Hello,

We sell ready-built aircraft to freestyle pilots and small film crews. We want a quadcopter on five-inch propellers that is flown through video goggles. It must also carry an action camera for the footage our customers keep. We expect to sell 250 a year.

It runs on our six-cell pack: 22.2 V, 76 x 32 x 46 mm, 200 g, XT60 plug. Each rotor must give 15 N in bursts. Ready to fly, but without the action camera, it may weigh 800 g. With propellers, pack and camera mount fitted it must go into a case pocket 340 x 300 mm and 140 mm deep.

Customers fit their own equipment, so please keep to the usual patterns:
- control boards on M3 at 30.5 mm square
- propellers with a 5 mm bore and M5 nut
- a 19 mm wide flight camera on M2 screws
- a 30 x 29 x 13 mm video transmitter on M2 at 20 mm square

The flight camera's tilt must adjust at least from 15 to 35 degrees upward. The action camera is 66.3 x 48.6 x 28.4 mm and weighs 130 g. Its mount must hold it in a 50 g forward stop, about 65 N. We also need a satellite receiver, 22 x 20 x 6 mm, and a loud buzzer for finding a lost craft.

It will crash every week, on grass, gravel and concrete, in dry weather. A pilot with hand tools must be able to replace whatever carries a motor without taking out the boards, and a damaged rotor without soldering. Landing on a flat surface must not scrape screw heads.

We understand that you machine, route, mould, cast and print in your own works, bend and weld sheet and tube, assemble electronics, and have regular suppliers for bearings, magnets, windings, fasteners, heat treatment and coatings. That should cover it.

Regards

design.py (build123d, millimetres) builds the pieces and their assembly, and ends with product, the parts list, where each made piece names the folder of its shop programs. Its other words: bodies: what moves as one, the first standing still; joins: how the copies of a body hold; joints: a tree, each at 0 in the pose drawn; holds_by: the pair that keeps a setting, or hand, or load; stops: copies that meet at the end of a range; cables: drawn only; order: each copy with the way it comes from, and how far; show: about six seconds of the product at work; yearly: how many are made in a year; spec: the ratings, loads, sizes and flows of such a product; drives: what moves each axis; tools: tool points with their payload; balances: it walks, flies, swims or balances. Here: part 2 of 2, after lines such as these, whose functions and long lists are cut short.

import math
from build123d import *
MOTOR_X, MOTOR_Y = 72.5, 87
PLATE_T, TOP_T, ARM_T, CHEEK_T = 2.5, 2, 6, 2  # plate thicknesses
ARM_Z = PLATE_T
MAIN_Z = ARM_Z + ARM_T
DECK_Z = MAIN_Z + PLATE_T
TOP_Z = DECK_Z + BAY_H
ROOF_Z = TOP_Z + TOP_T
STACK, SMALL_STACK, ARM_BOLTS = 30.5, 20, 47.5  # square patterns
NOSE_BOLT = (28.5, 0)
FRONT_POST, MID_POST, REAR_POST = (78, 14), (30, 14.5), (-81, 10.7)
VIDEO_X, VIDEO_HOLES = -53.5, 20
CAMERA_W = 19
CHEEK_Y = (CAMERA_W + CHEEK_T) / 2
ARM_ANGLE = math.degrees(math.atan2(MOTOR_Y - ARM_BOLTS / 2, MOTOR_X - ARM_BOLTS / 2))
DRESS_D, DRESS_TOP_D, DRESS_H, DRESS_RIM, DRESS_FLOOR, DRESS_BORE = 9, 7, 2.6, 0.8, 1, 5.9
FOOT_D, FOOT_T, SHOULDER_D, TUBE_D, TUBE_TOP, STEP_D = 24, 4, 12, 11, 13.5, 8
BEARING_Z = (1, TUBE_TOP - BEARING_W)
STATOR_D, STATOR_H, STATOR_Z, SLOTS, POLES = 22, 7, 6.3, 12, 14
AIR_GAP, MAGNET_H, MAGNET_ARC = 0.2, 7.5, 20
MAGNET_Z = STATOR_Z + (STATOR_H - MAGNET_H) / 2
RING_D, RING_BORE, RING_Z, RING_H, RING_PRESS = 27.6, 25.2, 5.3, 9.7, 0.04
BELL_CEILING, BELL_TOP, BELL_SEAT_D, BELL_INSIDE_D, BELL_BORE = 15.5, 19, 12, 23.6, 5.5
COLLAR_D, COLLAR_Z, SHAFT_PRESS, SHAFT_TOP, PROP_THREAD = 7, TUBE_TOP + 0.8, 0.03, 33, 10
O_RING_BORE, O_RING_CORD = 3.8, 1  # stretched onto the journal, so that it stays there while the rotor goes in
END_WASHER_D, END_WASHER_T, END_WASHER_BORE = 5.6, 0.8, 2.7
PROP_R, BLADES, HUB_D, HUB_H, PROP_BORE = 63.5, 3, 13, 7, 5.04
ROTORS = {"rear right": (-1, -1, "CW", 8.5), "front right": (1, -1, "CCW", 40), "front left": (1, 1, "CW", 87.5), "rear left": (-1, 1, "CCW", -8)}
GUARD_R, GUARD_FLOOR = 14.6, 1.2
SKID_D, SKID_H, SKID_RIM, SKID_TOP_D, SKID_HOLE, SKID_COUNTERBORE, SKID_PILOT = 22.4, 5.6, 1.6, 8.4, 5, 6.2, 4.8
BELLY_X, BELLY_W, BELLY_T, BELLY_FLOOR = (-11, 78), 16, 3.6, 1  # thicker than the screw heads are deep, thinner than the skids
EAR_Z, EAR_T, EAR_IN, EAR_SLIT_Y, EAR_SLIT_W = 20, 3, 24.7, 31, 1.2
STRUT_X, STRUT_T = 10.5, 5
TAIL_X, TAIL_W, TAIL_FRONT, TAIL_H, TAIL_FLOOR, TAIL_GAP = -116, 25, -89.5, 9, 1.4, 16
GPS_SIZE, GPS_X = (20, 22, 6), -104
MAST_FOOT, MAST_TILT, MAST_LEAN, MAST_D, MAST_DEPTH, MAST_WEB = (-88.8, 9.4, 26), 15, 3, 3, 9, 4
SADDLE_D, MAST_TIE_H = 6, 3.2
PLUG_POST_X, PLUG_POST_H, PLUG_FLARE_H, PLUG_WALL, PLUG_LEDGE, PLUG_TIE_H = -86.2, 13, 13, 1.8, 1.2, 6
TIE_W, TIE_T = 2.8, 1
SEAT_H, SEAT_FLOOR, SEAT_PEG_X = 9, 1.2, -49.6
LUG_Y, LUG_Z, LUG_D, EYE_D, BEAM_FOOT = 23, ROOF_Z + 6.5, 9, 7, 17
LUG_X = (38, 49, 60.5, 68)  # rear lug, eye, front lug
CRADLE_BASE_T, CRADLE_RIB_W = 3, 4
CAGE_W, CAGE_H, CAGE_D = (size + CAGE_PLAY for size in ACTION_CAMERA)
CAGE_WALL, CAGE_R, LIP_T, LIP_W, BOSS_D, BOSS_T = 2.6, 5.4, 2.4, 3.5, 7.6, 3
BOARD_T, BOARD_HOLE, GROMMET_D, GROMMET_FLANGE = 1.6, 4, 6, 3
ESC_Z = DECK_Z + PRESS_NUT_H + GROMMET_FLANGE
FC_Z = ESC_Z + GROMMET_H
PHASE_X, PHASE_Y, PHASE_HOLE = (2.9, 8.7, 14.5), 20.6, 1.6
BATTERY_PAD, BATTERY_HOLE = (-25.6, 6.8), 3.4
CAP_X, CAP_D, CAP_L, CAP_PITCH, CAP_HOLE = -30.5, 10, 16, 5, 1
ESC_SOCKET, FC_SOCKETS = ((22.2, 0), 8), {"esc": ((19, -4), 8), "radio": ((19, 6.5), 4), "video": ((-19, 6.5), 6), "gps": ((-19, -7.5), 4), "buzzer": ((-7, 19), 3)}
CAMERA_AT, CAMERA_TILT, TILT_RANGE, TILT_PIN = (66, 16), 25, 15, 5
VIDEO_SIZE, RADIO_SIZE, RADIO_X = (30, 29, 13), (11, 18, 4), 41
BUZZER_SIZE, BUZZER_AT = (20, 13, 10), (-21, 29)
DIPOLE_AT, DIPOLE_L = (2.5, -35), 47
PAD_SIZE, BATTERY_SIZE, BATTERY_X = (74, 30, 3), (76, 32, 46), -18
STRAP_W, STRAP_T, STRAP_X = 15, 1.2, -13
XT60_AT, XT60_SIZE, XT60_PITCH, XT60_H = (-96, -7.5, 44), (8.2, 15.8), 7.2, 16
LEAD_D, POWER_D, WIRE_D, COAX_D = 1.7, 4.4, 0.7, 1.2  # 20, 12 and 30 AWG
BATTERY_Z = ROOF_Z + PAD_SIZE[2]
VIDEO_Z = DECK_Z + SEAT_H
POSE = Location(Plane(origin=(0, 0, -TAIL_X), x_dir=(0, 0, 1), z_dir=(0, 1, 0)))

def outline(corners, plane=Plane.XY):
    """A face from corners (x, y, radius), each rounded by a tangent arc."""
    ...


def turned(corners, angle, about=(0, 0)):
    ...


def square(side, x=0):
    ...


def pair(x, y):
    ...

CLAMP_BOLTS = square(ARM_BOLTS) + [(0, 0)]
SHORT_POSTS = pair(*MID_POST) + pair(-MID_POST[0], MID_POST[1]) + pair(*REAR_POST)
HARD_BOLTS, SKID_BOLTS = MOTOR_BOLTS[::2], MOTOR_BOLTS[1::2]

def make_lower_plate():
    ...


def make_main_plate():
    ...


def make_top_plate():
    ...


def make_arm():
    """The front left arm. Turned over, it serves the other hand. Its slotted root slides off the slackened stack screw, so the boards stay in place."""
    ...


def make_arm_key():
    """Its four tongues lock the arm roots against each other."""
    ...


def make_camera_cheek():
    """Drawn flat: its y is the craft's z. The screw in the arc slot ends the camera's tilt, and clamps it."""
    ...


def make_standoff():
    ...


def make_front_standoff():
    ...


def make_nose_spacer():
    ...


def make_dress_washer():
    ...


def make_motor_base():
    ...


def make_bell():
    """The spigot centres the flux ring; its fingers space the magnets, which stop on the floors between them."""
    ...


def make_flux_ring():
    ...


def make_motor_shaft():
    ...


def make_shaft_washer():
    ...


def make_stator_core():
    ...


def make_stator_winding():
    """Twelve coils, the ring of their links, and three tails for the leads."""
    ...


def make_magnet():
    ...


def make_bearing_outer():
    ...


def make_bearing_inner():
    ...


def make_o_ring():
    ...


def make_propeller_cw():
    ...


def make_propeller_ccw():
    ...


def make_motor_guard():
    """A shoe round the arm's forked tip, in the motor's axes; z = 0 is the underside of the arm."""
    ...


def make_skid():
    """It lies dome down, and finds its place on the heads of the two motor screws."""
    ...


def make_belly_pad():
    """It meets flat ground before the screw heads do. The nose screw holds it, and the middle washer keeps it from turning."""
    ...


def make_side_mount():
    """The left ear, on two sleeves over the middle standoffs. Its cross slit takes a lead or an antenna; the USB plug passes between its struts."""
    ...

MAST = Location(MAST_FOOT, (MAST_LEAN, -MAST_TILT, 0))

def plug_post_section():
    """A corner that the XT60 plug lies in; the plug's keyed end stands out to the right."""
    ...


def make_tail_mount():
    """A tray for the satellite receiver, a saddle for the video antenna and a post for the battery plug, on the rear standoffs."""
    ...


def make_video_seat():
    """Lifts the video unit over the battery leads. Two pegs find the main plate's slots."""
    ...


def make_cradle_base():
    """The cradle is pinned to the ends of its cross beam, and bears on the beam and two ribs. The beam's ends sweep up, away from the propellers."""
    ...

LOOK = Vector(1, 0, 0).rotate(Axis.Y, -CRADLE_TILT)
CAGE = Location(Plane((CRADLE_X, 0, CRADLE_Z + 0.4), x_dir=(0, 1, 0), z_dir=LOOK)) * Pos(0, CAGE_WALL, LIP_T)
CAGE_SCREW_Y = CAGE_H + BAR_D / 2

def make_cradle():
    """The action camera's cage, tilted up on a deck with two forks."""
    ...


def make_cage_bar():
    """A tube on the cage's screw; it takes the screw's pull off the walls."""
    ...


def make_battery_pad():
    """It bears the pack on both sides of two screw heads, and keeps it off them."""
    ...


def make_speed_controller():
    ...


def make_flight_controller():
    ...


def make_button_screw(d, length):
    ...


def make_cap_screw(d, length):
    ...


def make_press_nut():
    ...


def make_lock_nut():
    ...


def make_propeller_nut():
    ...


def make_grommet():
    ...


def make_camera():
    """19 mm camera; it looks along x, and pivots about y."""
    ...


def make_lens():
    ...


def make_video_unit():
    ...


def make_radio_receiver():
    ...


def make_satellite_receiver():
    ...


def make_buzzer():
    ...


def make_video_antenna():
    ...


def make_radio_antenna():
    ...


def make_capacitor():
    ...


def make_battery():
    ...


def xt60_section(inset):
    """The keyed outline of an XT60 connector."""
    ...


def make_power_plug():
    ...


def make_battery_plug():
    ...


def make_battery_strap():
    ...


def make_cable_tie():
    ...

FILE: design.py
def make_lead_tie():
    """Binds the plug of the battery leads to its post: it can't swing into a propeller, and a pull on it doesn't reach the pads."""
    with BuildSketch() as loop:
        add(outline(plug_post_section()))
        with Locations(XT60_AT[:2]):
            add(xt60_section(0))
        make_hull(loop.edges())
    with BuildPart() as tie:
        with BuildSketch():
            add(loop.sketch)
            offset(amount=TIE_T)
            add(loop.sketch, mode=Mode.SUBTRACT)
        extrude(amount=TIE_W)
        with Locations((XT60_AT[0] - XT60_SIZE[0] / 2 - 1.8, XT60_AT[1] + 2, TIE_W / 2)):
            Box(3.6, 4.4, 4.4)
    return tie.part


def make_antenna_tie():
    """Binds the video antenna's stem into its saddle."""
    with BuildSketch() as loop:
        Circle(SADDLE_D / 2)
        split(bisect_by=Plane.YZ)
        Circle(MAST_D / 2)
        make_hull(loop.edges())
    with BuildPart() as tie:
        with BuildSketch():
            add(loop.sketch)
            offset(amount=TIE_T)
            add(loop.sketch, mode=Mode.SUBTRACT)
        extrude(amount=TIE_W)
        with Locations((-MAST_D / 2 - 2, 0, TIE_W / 2)):
            Box(3.6, 4.4, 4.4)
    return tie.part


def make_lead_tape():
    """Cloth tape over the three leads on an arm."""
    inner = [(4.8, 0), (3.1, 0), (2.8, LEAD_D + 0.2), (-2.8, LEAD_D + 0.2), (-3.1, 0), (-4.8, 0)]
    outer = [(-4.8, 0.3), (-3.4, 0.3), (-3.1, LEAD_D + 0.5), (3.1, LEAD_D + 0.5), (3.4, 0.3), (4.8, 0.3)]
    with BuildPart() as tape:
        extrude(outline([(y, z, 0) for y, z in inner + outer], Plane.YZ), 12.5, both=True)
    return tape.part


# ---- Places
def at(x=0, y=0, z=0):
    return POSE * Pos(x, y, z)


def world(point):
    return [round(v, 3) for v in at(*point).position]


def way(direction):
    return [round(v, 4) for v in (at(*direction).position - POSE.position).normalized()]


DOWN = Rot(180, 0, 0)
MOTOR_PLACES = [Location((sx * MOTOR_X, sy * MOTOR_Y, MAIN_Z), (0, 0, sy * (ARM_ANGLE if sx > 0 else 180 - ARM_ANGLE))) for sx, sy, _, _ in ROTORS.values()]
MOTORS = [POSE * place for place in MOTOR_PLACES]
ARMS = [at(z=ARM_Z) * Rot(0, 0, 180), at(z=MAIN_Z) * DOWN, at(z=ARM_Z), at(z=MAIN_Z) * Rot(0, 180, 0)]
PROPS = {hand: [at(sx * MOTOR_X, sy * MOTOR_Y, MAIN_Z + BELL_TOP) * Rot(0, 0, angle) for sx, sy, h, angle in ROTORS.values() if h == hand] for hand in ("CW", "CCW")}
CAMERA = Location((CAMERA_AT[0], 0, CAMERA_AT[1]), (0, -CAMERA_TILT, 0))
SKID_Z = -ARM_T - GUARD_FLOOR

if __name__ == "__main__":
    arm, cheek, guard, skid, side_mount = make_arm(), make_camera_cheek(), make_motor_guard(), make_skid(), make_side_mount()
    standoff, front_standoff, dress_washer, press_nut = make_standoff(), make_front_standoff(), make_dress_washer(), make_press_nut()
    base, bell, flux_ring, shaft, shaft_washer = make_motor_base(), make_bell(), make_flux_ring(), make_motor_shaft(), make_shaft_washer()
    core, winding, magnet, outer, inner, o_ring = make_stator_core(), make_stator_winding(), make_magnet(), make_bearing_outer(), make_bearing_inner(), make_o_ring()
    prop_cw, prop_ccw, prop_nut, lock, grommet, tape = make_propeller_cw(), make_propeller_ccw(), make_propeller_nut(), make_lock_nut(), make_grommet(), make_lead_tape()
    m3 = {length: make_button_screw(3, length) for length in (8, 10, 12, 14, 35)}
    m2 = {length: make_cap_screw(2, length) for length in (5, 16)}
    shaft_screw = make_button_screw(2.5, 5)
    assembly = Compound(children=[
        at(z=MAIN_Z) * make_main_plate(),  # Main plate-1
        at() * make_lower_plate(),  # Lower plate-1
        at() * make_belly_pad(),  # Belly pad-1
        at(z=TOP_Z) * make_top_plate(),  # Top plate-1
        *[place * arm for place in ARMS],  # Arm
        at(z=ARM_Z) * make_arm_key(),  # Arm key-1
        *[at(y=y + CHEEK_T / 2) * Rot(90, 0, 0) * cheek for y in (-CHEEK_Y, CHEEK_Y)],  # Camera cheek
        *[at(x, y, DECK_Z) * standoff for x, y in SHORT_POSTS],  # Standoff
        *[at(x, y, PLATE_T) * front_standoff for x, y in pair(*FRONT_POST)],  # Front standoff
        at(*NOSE_BOLT, ARM_Z) * make_nose_spacer(),  # Nose spacer-1
        *[at(x, y) * DOWN * dress_washer for x, y in CLAMP_BOLTS + square(STACK)],  # Dress washer
        *[at(x, y, DECK_Z) * press_nut for x, y in CLAMP_BOLTS + square(STACK) + [NOSE_BOLT]],  # Press nut
        *[at(x, y, -DRESS_FLOOR) * DOWN * m3[14] for x, y in CLAMP_BOLTS],  # Arm screw
        at(*NOSE_BOLT, -BELLY_FLOOR) * DOWN * m3[14],  # Arm screw-6
        *[at(x, y, -DRESS_FLOOR) * DOWN * m3[35] for x, y in square(STACK)],  # Stack screw
        *[at(x, y, MAIN_Z) * DOWN * m3[8] for x, y in SHORT_POSTS],  # Frame screw
        *[at(x, y) * DOWN * m3[8] for x, y in pair(*FRONT_POST)],  # Frame screw
        *[at(x, y, ROOF_Z) * m3[8] for x, y in SHORT_POSTS[2:]],  # Frame screw
        *[at(x, y, ROOF_Z + CRADLE_BASE_T) * m3[10] for x, y in pair(*FRONT_POST) + pair(*MID_POST)],  # Cradle base screw
        *[motor * Pos(0, 0, -ARM_T) * guard for motor in MOTORS],  # Motor guard
        *[motor * Pos(0, 0, SKID_Z) * DOWN * skid for motor in MOTORS],  # Skid
        *[motor * Pos(x, y, -ARM_T) * DOWN * m3[10] for motor in MOTORS for x, y in HARD_BOLTS],  # Motor screw
        *[motor * Pos(x, y, SKID_Z - SKID_RIM) * DOWN * m3[12] for motor in MOTORS for x, y in SKID_BOLTS],  # Skid screw
        *[motor * base for motor in MOTORS],  # Motor base
        *[motor * core for motor in MOTORS],  # Stator core
        *[motor * winding for motor in MOTORS],  # Stator winding
        *[motor * Pos(0, 0, z) * outer for motor in MOTORS for z in BEARING_Z],  # Bearing outer ring
        *[motor * Pos(0, 0, z) * inner for motor in MOTORS for z in BEARING_Z],  # Bearing inner ring
        *[motor * shaft for motor in MOTORS],  # Motor shaft
        *[motor * bell for motor in MOTORS],  # Bell
        *[motor * Pos(0, 0, RING_Z) * flux_ring for motor in MOTORS],  # Flux ring
        *[motor * Pos(0, 0, MAGNET_Z) * Rot(0, 0, k * 360 / POLES - MAGNET_ARC / 2) * magnet for motor in MOTORS for k in range(POLES)],  # Magnet
        *[motor * Pos(0, 0, (TUBE_TOP + COLLAR_Z) / 2) * o_ring for motor in MOTORS],  # O-ring
        *[motor * Pos(0, 0, BEARING_Z[0] - END_WASHER_T) * shaft_washer for motor in MOTORS],  # Shaft washer
        *[motor * Pos(0, 0, BEARING_Z[0] - END_WASHER_T) * DOWN * shaft_screw for motor in MOTORS],  # Shaft screw
        *[place * prop_cw for place in PROPS["CW"]],  # Propeller CW
        *[place * prop_ccw for place in PROPS["CCW"]],  # Propeller CCW
        *[motor * Pos(0, 0, BELL_TOP + HUB_H) * prop_nut for motor in MOTORS],  # Propeller nut
        *[motor * Pos(-40, 0, 0) * tape for motor in MOTORS],  # Lead tape
        at(z=ESC_Z) * make_speed_controller(),  # Speed controller-1
        at(z=FC_Z) * make_flight_controller(),  # Flight controller-1
        *[at(x, y, z - GROMMET_FLANGE) * grommet for z in (ESC_Z, FC_Z) for x, y in square(STACK)],  # Grommet
        *[at(x, y, FC_Z + BOARD_T + GROMMET_FLANGE) * lock for x, y in square(STACK)],  # Lock nut
        *[at(LUG_X[0], y, LUG_Z) * Rot(0, -90, 0) * lock for y in (-LUG_Y, LUG_Y)],  # Lock nut
        POSE * CAGE * Pos(0, CAGE_SCREW_Y, -BOSS_T) * DOWN * lock,  # Lock nut-7
        at() * make_video_seat(),  # Video seat-1
        at(VIDEO_X, 0, VIDEO_Z) * make_video_unit(),  # Video unit-1
        *[at(x, y, MAIN_Z) * DOWN * m2[16] for x, y in square(VIDEO_HOLES, VIDEO_X)],  # Video screw
        at(CAP_X, 0, ESC_Z + BOARD_T) * make_capacitor(),  # Capacitor-1
        POSE * CAMERA * make_camera(),  # Camera-1
        POSE * CAMERA * make_lens(),  # Lens-1
        *[POSE * CAMERA * Pos(0, side * (CAMERA_W / 2 + CHEEK_T), z) * Rot(-90 * side, 0, 0) * m2[5] for side in (-1, 1) for z in (0, -TILT_PIN)],  # Camera screw
        at(RADIO_X, 0, PLATE_T) * make_radio_receiver(),  # Radio receiver-1
        at(RADIO_X) * make_cable_tie(),  # Cable tie-1
        *[at() * Rot(0, 0, angle) * side_mount for angle in (180, 0)],  # Side mount
        at(*DIPOLE_AT, EAR_Z + EAR_T) * make_radio_antenna(),  # Radio antenna-1
        at(*BUZZER_AT, EAR_Z + STRUT_T) * make_buzzer(),  # Buzzer-1
        at() * make_tail_mount(),  # Tail mount-1
        at(z=XT60_AT[2] + PLUG_TIE_H) * make_lead_tie(),  # Lead tie-1
        at(GPS_X, 0, DECK_Z + TAIL_FLOOR) * make_satellite_receiver(),  # Satellite receiver-1
        POSE * MAST * make_video_antenna(),  # Video antenna-1
        POSE * MAST * Pos(0, 0, MAST_TIE_H) * make_antenna_tie(),  # Antenna tie-1
        at() * make_cradle_base(),  # Cradle base-1
        at() * make_cradle(),  # Cradle-1
        *[at(LUG_X[3], y, LUG_Z) * Rot(0, 90, 0) * m3[35] for y in (-LUG_Y, LUG_Y)],  # Cradle screw
        POSE * CAGE * Pos(0, CAGE_SCREW_Y) * make_cage_bar(),  # Cage bar-1
        POSE * CAGE * Pos(0, CAGE_SCREW_Y, CAGE_D + BOSS_T) * make_cap_screw(3, 40),  # Cage screw-1
        at(BATTERY_X, 0, ROOF_Z) * make_battery_pad(),  # Battery pad-1
        at(BATTERY_X, 0, BATTERY_Z) * make_battery(),  # Battery-1
        at(STRAP_X, 0, TOP_Z) * make_battery_strap(),  # Battery strap-1
        at(*XT60_AT) * make_power_plug(),  # Power plug-1
        at(*XT60_AT) * Pos(0, 0, XT60_H) * make_battery_plug(),  # Battery plug-1
    ])


# ---- Product
def copies(name, first, last=None):
    return [f"{name}-{k}" for k in range(first, (last or first) + 1)]


def made(name, material, finish, **more):
    return {name: {"folder": name.lower().replace(" ", "_"), "material": material, "finish": finish, **more}}


def bought(name, what, finish=None, **more):
    return {name: {"bought": what, **({"finish": finish} if finish else {}), **more}}


def thread(d, pitch, start, end, male=False):
    return {"male": male, "d": d, "pitch": pitch, "from": list(start), "to": list(end)}


def put(names, direction=None, travel=30, **more):
    return {"put": names, **({"from": way(direction), "travel": travel} if direction else {}), **more}


def route(points):
    """Each point of a cable's way with its direction: the one given, or that from the point before to the one after."""
    spots = [Vector(p[:3]) for p in points]
    ways = [(b - a).normalized() for a, b in zip(spots, spots[1:])]
    return [(spot, Vector(p[3:]) if p[3:] else ways[max(k - 1, 0)] + ways[min(k, len(ways) - 1)]) for k, (spot, p) in enumerate(zip(spots, points))]


def cable(d, colour, points, first="frame"):
    return {"d": d, "finish": f"{colour} plastic", "through": [[first if k == 0 else "frame", world(spot), way(direction)] for k, (spot, direction) in enumerate(route(points))]}


def ribbon(colours, points, across=(0, 1, 0)):
    """Wires side by side at the 1 mm pitch of their plug."""
    return [cable(WIRE_D, colour, [(*(Vector(p[:3]) + Vector(across) * (k - (len(colours) - 1) / 2)), *p[3:]) for p in points]) for k, colour in enumerate(colours)]


def motor_lead(sx, sy, phase):
    """From its pad, along the board's edge, over the arm's press nut and along the arm to the winding."""
    across, z, pad = (1 - phase) * (LEAD_D + 0.1), MAIN_Z + LEAD_D / 2 + 0.05, PHASE_X[phase]
    heading = turned([(1, 0, 0)], ARM_ANGLE)[0]
    arm = [(*p, *heading) for p in turned([(-58, across, z), (-22, across, z), (-9.2, across, z + 0.6)], ARM_ANGLE, (MOTOR_X, MOTOR_Y))]
    top = ESC_Z + BOARD_T + LEAD_D / 2 + 0.15
    points = [(pad, PHASE_Y, top, 1, 1.3 - 0.5 * phase, 0), (14 + 2.6 * phase, 26 - 2.1 * phase, top, 1, 0.15 + 0.15 * phase, -0.05),
              (*turned([(-73, across, DECK_Z + 4)], ARM_ANGLE, (MOTOR_X, MOTOR_Y))[0], heading[0], heading[1] * 0.85, -0.4), *arm]
    return cable(LEAD_D, "black", [(sx * x, sy * y, z, sx * u, sy * v, w) for x, y, z, u, v, w in points])


def power_leads(side, colour):
    """From the speed controller under the video unit to the plug, and from the battery to its plug."""
    y, pole, top = side * BATTERY_PAD[1], XT60_AT[1] + side * XT60_PITCH / 2, BATTERY_Z + BATTERY_SIZE[2]
    low, high, close = DECK_Z + SEAT_FLOOR + POWER_D / 2 + 0.5, ESC_Z + BOARD_T + POWER_D / 2 + 0.2, side * (POWER_D / 2 + 0.1)
    return [cable(POWER_D, colour, [(BATTERY_PAD[0], y, high, -1, side * 0.2, 0), (CAP_X, side * (CAP_D / 2 + POWER_D / 2 + 0.1), high - 0.1, -1, 0, -0.1), (-43.5, side * 4.8, low + 1.2, -1, -side * 0.15, -0.25),
                                    (-54, side * 4.4, low, -1, -side * 0.1, 0), (-68, close, low, -1, 0, 0), (-85, close - 0.4, 21.5, -1, -0.15, 0.9), (XT60_AT[0], pole, XT60_AT[2], -0.05, -0.15, 1)]),
            cable(POWER_D, colour, [(BATTERY_X - BATTERY_SIZE[0] / 2, side * 3 - 4, top - 8, -1, 0, 0.3),
                                    (-80, pole, top - 2.5, -1, 0, 0), (-91.3, pole, top - 7.2, -1, 0, -1), (XT60_AT[0], pole, XT60_AT[2] + XT60_H + 8.5, 0, 0, -1)])]


def socket(name):
    return (*FC_SOCKETS[name][0], FC_Z + BOARD_T + 1.4)


UP, UNDER, AHEAD, LEFT, RIGHT = (0, 0, 1), (0, 0, -1), (1, 0, 0), (0, 1, 0), (0, -1, 0)
PROPELLERS = ["Propeller CW-1", "Propeller CCW-1", "Propeller CW-2", "Propeller CCW-2"]
CARBON = "phenolic laminate"
PRINT = "PA12"
BLUE, BLACK = "#0a9be6 plastic", "#1a1a1c plastic"
CARBON_LOOK = "#2b2b2d plastic"
STATOR = "wound stator 2207, 12 coils, 1850 rpm/V, 25 V 40 A"
PROPELLER = "propeller 5 x 3.6 inch, three blades, 5 mm bore, balanced"
HD_CAMERA = "digital HD camera 19 mm with lens"


def motor_steps(n):
    """The finished rotor is balanced in two planes to grade G2.5, with putty inside the bell and under the magnets, before it goes into its bearings."""
    lower, upper, magnets = 2 * n - 1, 2 * n, copies("Magnet", POLES * (n - 1) + 1, POLES * n)
    return [{"group": f"rotor {n}", "steps": [put([f"Bell-{n}"]), put([f"Motor shaft-{n}"], UNDER), put([f"Flux ring-{n}"], UNDER), put(magnets, UNDER), put([f"O-ring-{n}"], UNDER)]},
            {"group": f"motor {n}", "steps": [
                put([f"Motor base-{n}"]), put([f"Bearing outer ring-{lower}", f"Bearing inner ring-{lower}"], UNDER), put([f"Bearing outer ring-{upper}", f"Bearing inner ring-{upper}"], UP),
                put([f"Stator core-{n}", f"Stator winding-{n}"], UP), put([f"@rotor {n}"], UP), put([f"Shaft washer-{n}"], UNDER), put([f"Shaft screw-{n}"], UNDER)]},
            put([f"@motor {n}"], UP), put(copies("Motor screw", lower, upper), UNDER),
            put([f"Motor guard-{n}"], UNDER), put([f"Skid-{n}"], UNDER), put(copies("Skid screw", lower, upper), UNDER)]


def motor_joins(n):
    return [[f"Stator core-{n}", f"Motor base-{n}", "glue"], [f"Motor shaft-{n}", f"Bell-{n}", "press"], [f"Flux ring-{n}", f"Bell-{n}", "press"], [f"Lead tape-{n}", f"Arm-{n}", "glue"],
            [f"O-ring-{n}", f"Motor shaft-{n}", "press"],
            *[[name, f"Motor base-{n}", "press"] for name in copies("Bearing outer ring", 2 * n - 1, 2 * n)],
            *[[name, f"Flux ring-{n}", "glue"] for name in copies("Magnet", POLES * (n - 1) + 1, POLES * n)]]


CLAMP_SCREWS = copies("Arm screw", 1, 5) + copies("Stack screw", 1, 4)
# Screws with medium thread lock, and what each goes into
LOCKED = [*zip(copies("Shaft screw", 1, 4), copies("Motor shaft", 1, 4)),
          *[(name, f"Motor base-{n}") for n in range(1, 5) for kind in ("Motor screw", "Skid screw") for name in copies(kind, 2 * n - 1, 2 * n)],
          *zip(CLAMP_SCREWS + ["Arm screw-6"], copies("Press nut", 1, 10)),
          *zip(copies("Frame screw", 1, 12), copies("Standoff", 1, 6) + copies("Front standoff", 1, 2) + copies("Standoff", 3, 6)),
          *zip(copies("Cradle base screw", 1, 4), copies("Front standoff", 1, 2) + copies("Standoff", 1, 2)),
          *[(name, "Video unit-1") for name in copies("Video screw", 1, 4)], *[(name, "Camera-1") for name in copies("Camera screw", 1, 4)]]


def rotor_body(n):
    return [*[f"{name}-{n}" for name in ("Motor shaft", "Bell", "Flux ring", "O-ring", "Shaft washer", "Shaft screw", "Propeller nut")], PROPELLERS[n - 1],
            *copies("Bearing inner ring", 2 * n - 1, 2 * n), *copies("Magnet", POLES * (n - 1) + 1, POLES * n)]


def board_steps(name, first, *soldered):
    return [{"group": name.lower(), "steps": [put([f"{name}-1"]), *[put([part], UP) for part in soldered], put(copies("Grommet", first, first + 3), UP, 10)]}, put([f"@{name.lower()}"], UP)]


MANOEUVRES = [(1, 1, 1, 1), (3, 3, 3, 3), (2, 2, 4, 4), (4, 2, 2, 4), (4, 2, 4, 2), (1, 1, 1, 1)]


def spin(count):
    return {name: sum(turns) * (-360 if hand == "CW" else 360) for (name, (_, _, hand, _)), turns in zip(ROTORS.items(), zip(*MANOEUVRES[:count]))}


product = {
    "name": "Five-inch squashed-X HD freestyle quadcopter",
    "yearly": 250,
    "balances": True,  # it flies
    "pieces": {
        **made("Main plate", CARBON, CARBON_LOOK), **made("Lower plate", CARBON, CARBON_LOOK), **made("Top plate", CARBON, CARBON_LOOK),
        **made("Arm", CARBON, CARBON_LOOK), **made("Arm key", CARBON, CARBON_LOOK), **made("Camera cheek", CARBON, CARBON_LOOK),
        **made("Standoff", "aluminium 6061-T6", "#1c4fb0 anodised aluminium"), **made("Front standoff", "aluminium 6061-T6", "#1c4fb0 anodised aluminium"),
        **made("Nose spacer", "aluminium 6061-T6", "#1c4fb0 anodised aluminium"), **made("Dress washer", "aluminium 6061-T6", "#1c4fb0 anodised aluminium"),
        **made("Motor base", "aluminium 7075-T6", "#303236 anodised aluminium"), **made("Bell", "aluminium 7075-T6", "#2a7fd0 anodised aluminium"),
        **made("Flux ring", "mild steel S235", "nickel"), **made("Shaft washer", "brass C360", "brass"),
        **made("Motor shaft", "stainless steel 420", "stainless steel", threads=[thread(5, 0.8, (0, 0, SHAFT_TOP), (0, 0, SHAFT_TOP - PROP_THREAD), male=True)]),  # hardened
        **bought("Propeller CW", f"{PROPELLER}, clockwise", "#b9b8b0 plastic", material="PC", grams=3.9),
        **bought("Propeller CCW", f"{PROPELLER}, anticlockwise", "#b9b8b0 plastic", material="PC", grams=3.9),
        **made("Motor guard", PRINT, BLUE), **made("Skid", PRINT, BLACK), **made("Side mount", PRINT, BLUE), **made("Tail mount", PRINT, BLUE),
        **made("Video seat", PRINT, BLUE), **made("Cradle", PRINT, BLUE), **made("Cradle base", PRINT, "#3a3a3e plastic"),
        **made("Belly pad", PRINT, BLACK),
        **made("Cage bar", "aluminium 6061-T6", "#1c4fb0 anodised aluminium"), **made("Battery pad", "rubber", "black rubber"),
        **made("Speed controller", "FR4", "black"), **made("Flight controller", "FR4", "black"),
        **bought("Press nut", "CLINCH M3"),  # the kind for laminates, with a knurled shank
        **bought("Lock nut", "ISO10511 M3"),
        **bought("Arm screw", "ISO7380 M3x14", "blackened steel"), **bought("Stack screw", "ISO7380 M3x35", "stainless steel"), **bought("Frame screw", "ISO7380 M3x8", "blackened steel"),
        **bought("Cradle base screw", "ISO7380 M3x10", "blackened steel"), **bought("Cradle screw", "ISO7380 M3x35", "stainless steel"), **bought("Cage screw", "ISO4762 M3x40", "stainless steel"),
        **bought("Motor screw", "ISO7380 M3x10", "blackened steel"), **bought("Skid screw", "ISO7380 M3x12", "blackened steel"),
        **bought("Shaft screw", "ISO7380 M2.5x5", "blackened steel"), **bought("Video screw", "ISO4762 M2x16", "stainless steel"), **bought("Camera screw", "ISO4762 M2x5", "blackened steel"),
        **bought("Bearing outer ring", "BEARING 684"), **bought("Bearing inner ring", "BEARING 684"), **bought("O-ring", f"ORING {O_RING_BORE}x{O_RING_CORD}"),
        **bought("Stator core", STATOR, "#2f5d46 paint", material="electrical steel M270-35A", grams=9.8), **bought("Stator winding", STATOR, "copper", material="copper", grams=5),
        **bought("Magnet", "arc magnet N52H, 7.5 x 4.2 x 1.4", "nickel", material="neodymium", grams=0.32),
        **bought("Propeller nut", "flanged lock nut M5, aluminium", "#1c4fb0 anodised aluminium", material="aluminium 7075-T6", grams=0.7, threads=[thread(5, 0.8, (0, 0, 0), (0, 0, 6.6))]),
        **bought("Grommet", "silicone grommet M3 x 7.6, for a 4 mm hole", "#e8c020 rubber", material="silicone", grams=0.16),
        **bought("Lead tape", "cloth tape 25 mm", "black fabric", material="fabric", grams=0.1),
        **bought("Camera", HD_CAMERA, "aluminium", grams=4.5, threads=[thread(2, 0.4, (0, side * CAMERA_W / 2, z), (0, side * (CAMERA_W / 2 - 4), z)) for side in (-1, 1) for z in (0, -TILT_PIN)]),
        **bought("Lens", HD_CAMERA, "#3c3c40 plastic", grams=3.5),
        **bought("Video unit", "digital HD video transmitter 5.8 GHz, 7 to 26 V, 9 W", "aluminium", grams=20, threads=[thread(2, 0.4, (x, y, 0), (x, y, 6)) for x, y in square(VIDEO_HOLES)]),
        **bought("Video antenna", "antenna 5.8 GHz, U.FL", BLACK, grams=3), **bought("Radio antenna", "T antenna 2.4 GHz, U.FL", "#9a9a9a plastic", grams=1),
        **bought("Radio receiver", "radio receiver 2.4 GHz, 5 V 0.1 A, sleeved", BLACK, grams=1.5),
        **bought("Satellite receiver", "GPS receiver 22 x 20, 5 V 0.05 A", "#2c2622 plastic", grams=5.5),
        **bought("Buzzer", "self-powered buzzer 5 V, 110 dB, with protected cell", "#77756a plastic", grams=5),
        **bought("Capacitor", "electrolytic capacitor 680 uF 35 V, low ESR", BLACK, grams=3),
        **bought("Battery", "LiPo battery 6S 22.2 V 1200 mAh 150C", "#26262a plastic", grams=200),
        **bought("Battery strap", "hook-and-loop strap 15 x 220 with buckle", "black fabric", material="fabric", grams=4),
        **bought("Cable tie", "cable tie 2.8 x 100", "white plastic", material="PA6", grams=0.3, flexible=True),
        **bought("Lead tie", "cable tie 2.8 x 100", "white plastic", material="PA6", grams=0.3, flexible=True),
        **bought("Antenna tie", "cable tie 2.8 x 100", "white plastic", material="PA6", grams=0.3, flexible=True),
        **bought("Power plug", "XT60 plug, male, 60 A, 180 A in bursts", "#f2b820 plastic", grams=3.5), **bought("Battery plug", "XT60 plug, female, 60 A, 180 A in bursts", "#f2b820 plastic", grams=3.5),
    },
    "bodies": {"frame": [], **{f"{name} rotor": rotor_body(n) for n, name in enumerate(ROTORS, 1)}, "camera": ["Camera-1", "Lens-1", *copies("Camera screw", 1, 4)]},
    "joins": [*[join for n in range(1, 5) for join in motor_joins(n)], *[[name, "Main plate-1", "press"] for name in copies("Press nut", 1, 10)],
              *[[screw, nut, "glue"] for screw, nut in LOCKED],  # thread lock, which a key undoes
              ["Lens-1", "Camera-1", "glue"],  # screwed in and sealed by the camera's maker
              ["Capacitor-1", "Speed controller-1", "solder"], ["Antenna tie-1", "Tail mount-1", "tie"], ["Antenna tie-1", "Video antenna-1", "tie"],
              *[[mount, f"Standoff-{n}", "press"] for n, mount in enumerate(copies("Side mount", 1, 2) * 2 + ["Tail mount-1"] * 2, 1)],
              ["Satellite receiver-1", "Tail mount-1", "glue"], ["Radio antenna-1", "Side mount-1", "glue"], ["Buzzer-1", "Side mount-2", "glue"], ["Belly pad-1", "Lower plate-1", "glue"],  # double-sided tape
              ["Battery pad-1", "Top plate-1", "glue"],
              ["Cable tie-1", "Radio receiver-1", "tie"], ["Cable tie-1", "Lower plate-1", "tie"], ["Lead tie-1", "Tail mount-1", "tie"], ["Lead tie-1", "Power plug-1", "tie"],
              ["Battery strap-1", "Battery-1", "tie"], ["Battery strap-1", "Top plate-1", "tie"],  # hook and loop, opened for each flight
              ["Battery plug-1", "Power plug-1", "press"]],  # held by its sprung pins, and pulled by hand
    "joints": [*[{"name": name, "type": "hinge", "on": "frame", "moves": f"{name} rotor", "at": world((sx * MOTOR_X, sy * MOTOR_Y, MAIN_Z + STATOR_Z + STATOR_H / 2)), "axis": way(UP)}
                 for name, (sx, sy, _, _) in ROTORS.items()],
               {"name": "camera tilt", "type": "hinge", "on": "frame", "moves": "camera", "at": world(CAMERA.position), "axis": way(RIGHT), "range": [-TILT_RANGE, TILT_RANGE],
                "holds_by": ["Camera screw-2", "Camera cheek-1"]}],
    "stops": [{"joint": "camera tilt", "at": end, "between": ["Camera screw-2", "Camera cheek-1"]} for end in (-TILT_RANGE, TILT_RANGE)],
    # 1850 rpm/V is 5.2 mN m/A: 0.1 N m at 20 A, 0.2 N m at 40 A; 30,000 rpm with its propeller
    "drives": [{"joint": name, "by": [f"Stator winding-{n}", f"Magnet-{POLES * n}"], "rated": 0.1, "peak": 0.2, "speed": 180000} for n, name in enumerate(ROTORS, 1)],
    "tools": [{"on": "Cradle-1", "at": world((CAGE * Pos(0, CAGE_H / 2, CAGE_D / 2)).position), "payload_kg": 0.13}],
    # Rails: VBAT 22.2 V (25.2 V full) from the battery (180 A) through the XT60 and 12 AWG leads to the speed controller: 12 A in a hover, 160 A in bursts.
    #   The firmware holds the mean current to the plug's 60 A, and all gate drivers trip at 200 A. A 26 V suppressor on each board and 680 uF take the spikes.
    #   Each motor: its own bridge of 40 V, 1.2 milliohm transistors (20 A lasting, 40 A peak, 55 A for seconds), by three 20 AWG leads along its arm;
    #   comparators on the same leads find the back-EMF's zero crossings, which give its position.
    #   VBAT goes on by the eight-wire lead (with four throttle signals and the current signal) to the flight controller, which makes
    #   9 V 1.5 A for the video unit (four wires in a six-pin plug; the camera is fed by its coaxial lead),
    #   5 V 1.5 A for the radio receiver (four wires), the satellite receiver (four) and the buzzer (three), and 3.3 V for its processor and sensors.
    #   There is no stop button: the radio disarms the motors, a lost signal does the same, and the XT60 isolates.
    #   A flight pack has no fuse or protection chip. The flight controller measures its volts and current and warns the pilot; the pack is charged off the craft.
    "cables": [
        *[motor_lead(sx, sy, phase) for sx, sy, _, _ in ROTORS.values() for phase in range(3)],
        *power_leads(1, "red"), *power_leads(-1, "black"),
        *ribbon(["red", "black", "yellow", "green", "white", "white", "white", "white"],
                [(*ESC_SOCKET[0], ESC_Z + BOARD_T + 1.4, 1, 0, 0), (25, ESC_SOCKET[0][1], ESC_Z + BOARD_T + 1.4, 1, 0, 0), (28.8, -2, FC_Z - 0.8, 0, -0.3, 1),
                 (25, *socket("esc")[1:], -1, 0, 0), (*socket("esc"), -1, 0, 0)]),
        *ribbon(["red", "black", "white", "yellow"], [(*socket("radio"), 1, 0, 0), (33, 5.5, 23, 1, -0.2, -0.7), (38, 0, 12, 0, 0, -1), (37.5, 0, PLATE_T + RADIO_SIZE[2], 0, 0, -1)]),
        *ribbon(["red", "black", "white", "grey"], [(*(Vector(socket("video")) + LEFT), -1, 0, 0), (CAP_X, 7.6, 26.6, -1, 0, 0.1),
                                                    (VIDEO_X + VIDEO_SIZE[0] / 2, 7.5, VIDEO_Z + 9, -1, 0, 0)], across=RIGHT),  # on pins 1 to 4
        *ribbon(["red", "black", "white", "green"], [(*socket("gps"), -1, 0, 0), (CAP_X + 2, -7.6, 29, -1, 0, 0.8), (-39, -7.5, VIDEO_Z + VIDEO_SIZE[2] + 1, -1, 0, 0),
                                                     (-67.5, -7.5, VIDEO_Z + VIDEO_SIZE[2] + 1, -1, 0, 0), (-71.5, -7.5, 26, 0, 0, -1), (-71.5, -7.2, 16.5, 0, 0, -1), (-78, -3.8, 12.2, -1, 0.4, 0),
                                                     (GPS_X + GPS_SIZE[0] / 2 + 6, 0, DECK_Z + TAIL_FLOOR + 1.5, -1, 0, 0)], across=RIGHT),
        *ribbon(["red", "black", "yellow"], [(*socket("buzzer"), 0, 1, 0), (-8.5, 23.5, 30.5, -0.7, 0.5, 1), (-14.5, 27.5, 35, -0.6, 1, 0), (-14.5, 31, EAR_Z + STRUT_T + BUZZER_SIZE[2] - 4, 0, 0, -1)], across=(1, 0, 0)),
        cable(COAX_D, "black", [(*(CAMERA * Pos(-7, 0, 0)).position, -1, 0, -0.47), (51, 0, 12.5, -1, 0, 0.4), (43, 0, 22, -0.7, 0, 1), (28, 0, 31, -1, 0, 0), (-10, 1, 31, -1, 0.1, 0),
                                (CAP_X, 7, 31, -1, 0, 0), (VIDEO_X + VIDEO_SIZE[0] / 2, 6, VIDEO_Z + 11.5, -1, 0, 0)], first="camera"),
        cable(COAX_D, "grey", [(VIDEO_X - VIDEO_SIZE[0] / 2, 5, VIDEO_Z + 10, -1, 0, 0), (-83, 4.6, 27.2, -1, 0, -0.1), (*(MAST * Pos(0, -MAST_D / 2, 0.6)).position, -0.3, 1, 0)]),
        cable(COAX_D, "grey", [(RADIO_X + 3, -5, PLATE_T + RADIO_SIZE[2], 0, -0.3, 1), (41, -13, 19, -0.3, -1, 0.8), (31, -24, 27.5, -1, -0.7, 0), (12, -28.5, 26.4, -1, -0.3, 0),
                               (DIPOLE_AT[0] + 1, DIPOLE_AT[1] + 1.8, EAR_Z + EAR_T + 1.3, -0.5, -1, 0)]),
    ],
    "order": [
        put(["Main plate-1"]), put(copies("Press nut", 1, 10), UP), put(copies("Standoff", 1, 6), UP), put(copies("Frame screw", 1, 6), UNDER),
        # The main plate now lies upside down in a nest that bears the arms' tips. Four pins through its 20 mm pattern line up the arms' slots and the lower plate.
        put(["Arm key-1"], UNDER), put(copies("Arm", 1, 4), UNDER), put(["Lower plate-1"], UNDER), put(["Nose spacer-1"], AHEAD, 60), put(["Belly pad-1"], UNDER), put(["Arm screw-6"], UNDER),
        *[step for washer, screw in zip(copies("Dress washer", 1, 9), CLAMP_SCREWS) for step in (put([washer], UNDER), put([screw], UNDER, 45))],
        *[step for n in range(1, 5) for step in motor_steps(n)],
        # The speed controller comes with its battery leads and capacitor soldered on; the leads lie down in the seat.
        # The twelve motor leads are soldered to its open pads and taped down before the flight controller goes on.
        put(["Video seat-1"], UP), *board_steps("Speed controller", 1, "Capacitor-1"), put(copies("Lead tape", 1, 4), UP),
        *board_steps("Flight controller", 5), put(copies("Lock nut", 1, 4), UP), put(["Video unit-1"], UP), put(copies("Video screw", 1, 4), UNDER),
        put(["Radio receiver-1"], UP), put(["Cable tie-1"], in_place="tied"),
        put(copies("Side mount", 1, 2), UP), put(["Radio antenna-1", "Buzzer-1"], UP),
        put(["Tail mount-1"], UP), put(["Satellite receiver-1"], path=[[12 * v for v in way(UP)], [30 * v for v in way((-1, 0, 0))]]),
        put(["Video antenna-1"], (-1, 0, 0)), put(["Antenna tie-1"], in_place="tied"),
        put(["Power plug-1"], (-1, 0, 0)), put(["Lead tie-1"], in_place="tied"),  # the plug is on its leads already, and is only swung into place here
        {"group": "camera", "steps": [put(["Camera-1", "Lens-1"]), put(["Camera cheek-1"], RIGHT), put(copies("Camera screw", 1, 2), RIGHT),
                                      put(["Camera cheek-2"], LEFT), put(copies("Camera screw", 3, 4), LEFT)]},
        put(["@camera"], UP, 40), put(copies("Front standoff", 1, 2), UP, 40), put(copies("Frame screw", 7, 8), UNDER),
        put(["Top plate-1"], UP), put(copies("Frame screw", 9, 12), UP), put(["Cradle base-1"], UP), put(copies("Cradle base screw", 1, 4), UP),
        put(["Cradle-1"], UP), put(copies("Cradle screw", 1, 2), AHEAD, 45), put(copies("Lock nut", 5, 6), (-1, 0, 0), 8),
        put(["Cage bar-1"], LOOK.rotate(Axis.Y, -90), 10), put(["Cage screw-1"], LOOK, 45), put(["Lock nut-7"], -LOOK, 8),
        put(["Battery pad-1"], UP, 10), put(PROPELLERS, UP, 16), put(copies("Propeller nut", 1, 4), UP),
        put(["Battery-1"], LEFT, 60), put(["Battery strap-1"], in_place="tied"),
        put(["Battery plug-1"], UP),
    ],
    "show": [{"move": {"camera tilt": -TILT_RANGE}, "seconds": 0.6}, {"move": {"camera tilt": TILT_RANGE}, "seconds": 0.8}, {"move": {"camera tilt": 0}, "seconds": 0.5},
             *[{"move": spin(k + 1), "seconds": 1, "steady": True} for k in range(len(MANOEUVRES))]],
    # The mass is an estimate: 395 g dry, 35 g for the cradle and the satellite receiver, 10 g for the pack's wall and the belly pad, and 200 g of battery.
    "spec": {"grams": 640, "volts": 22.2, "mates": [["Main plate-1", f"holes {STACK}"], ["Motor shaft-1", "M5"]],
             "loads": [{"on": "Motor base-1", "newtons": 15, "way": way(UP)},  # a motor's full thrust
                       {"on": "Cradle-1", "newtons": 65, "way": way(AHEAD)},  # the action camera in a stop of 50 g
                       {"on": "Cradle base-1", "newtons": 98, "way": way(AHEAD)}]},  # the pack in the same stop
}
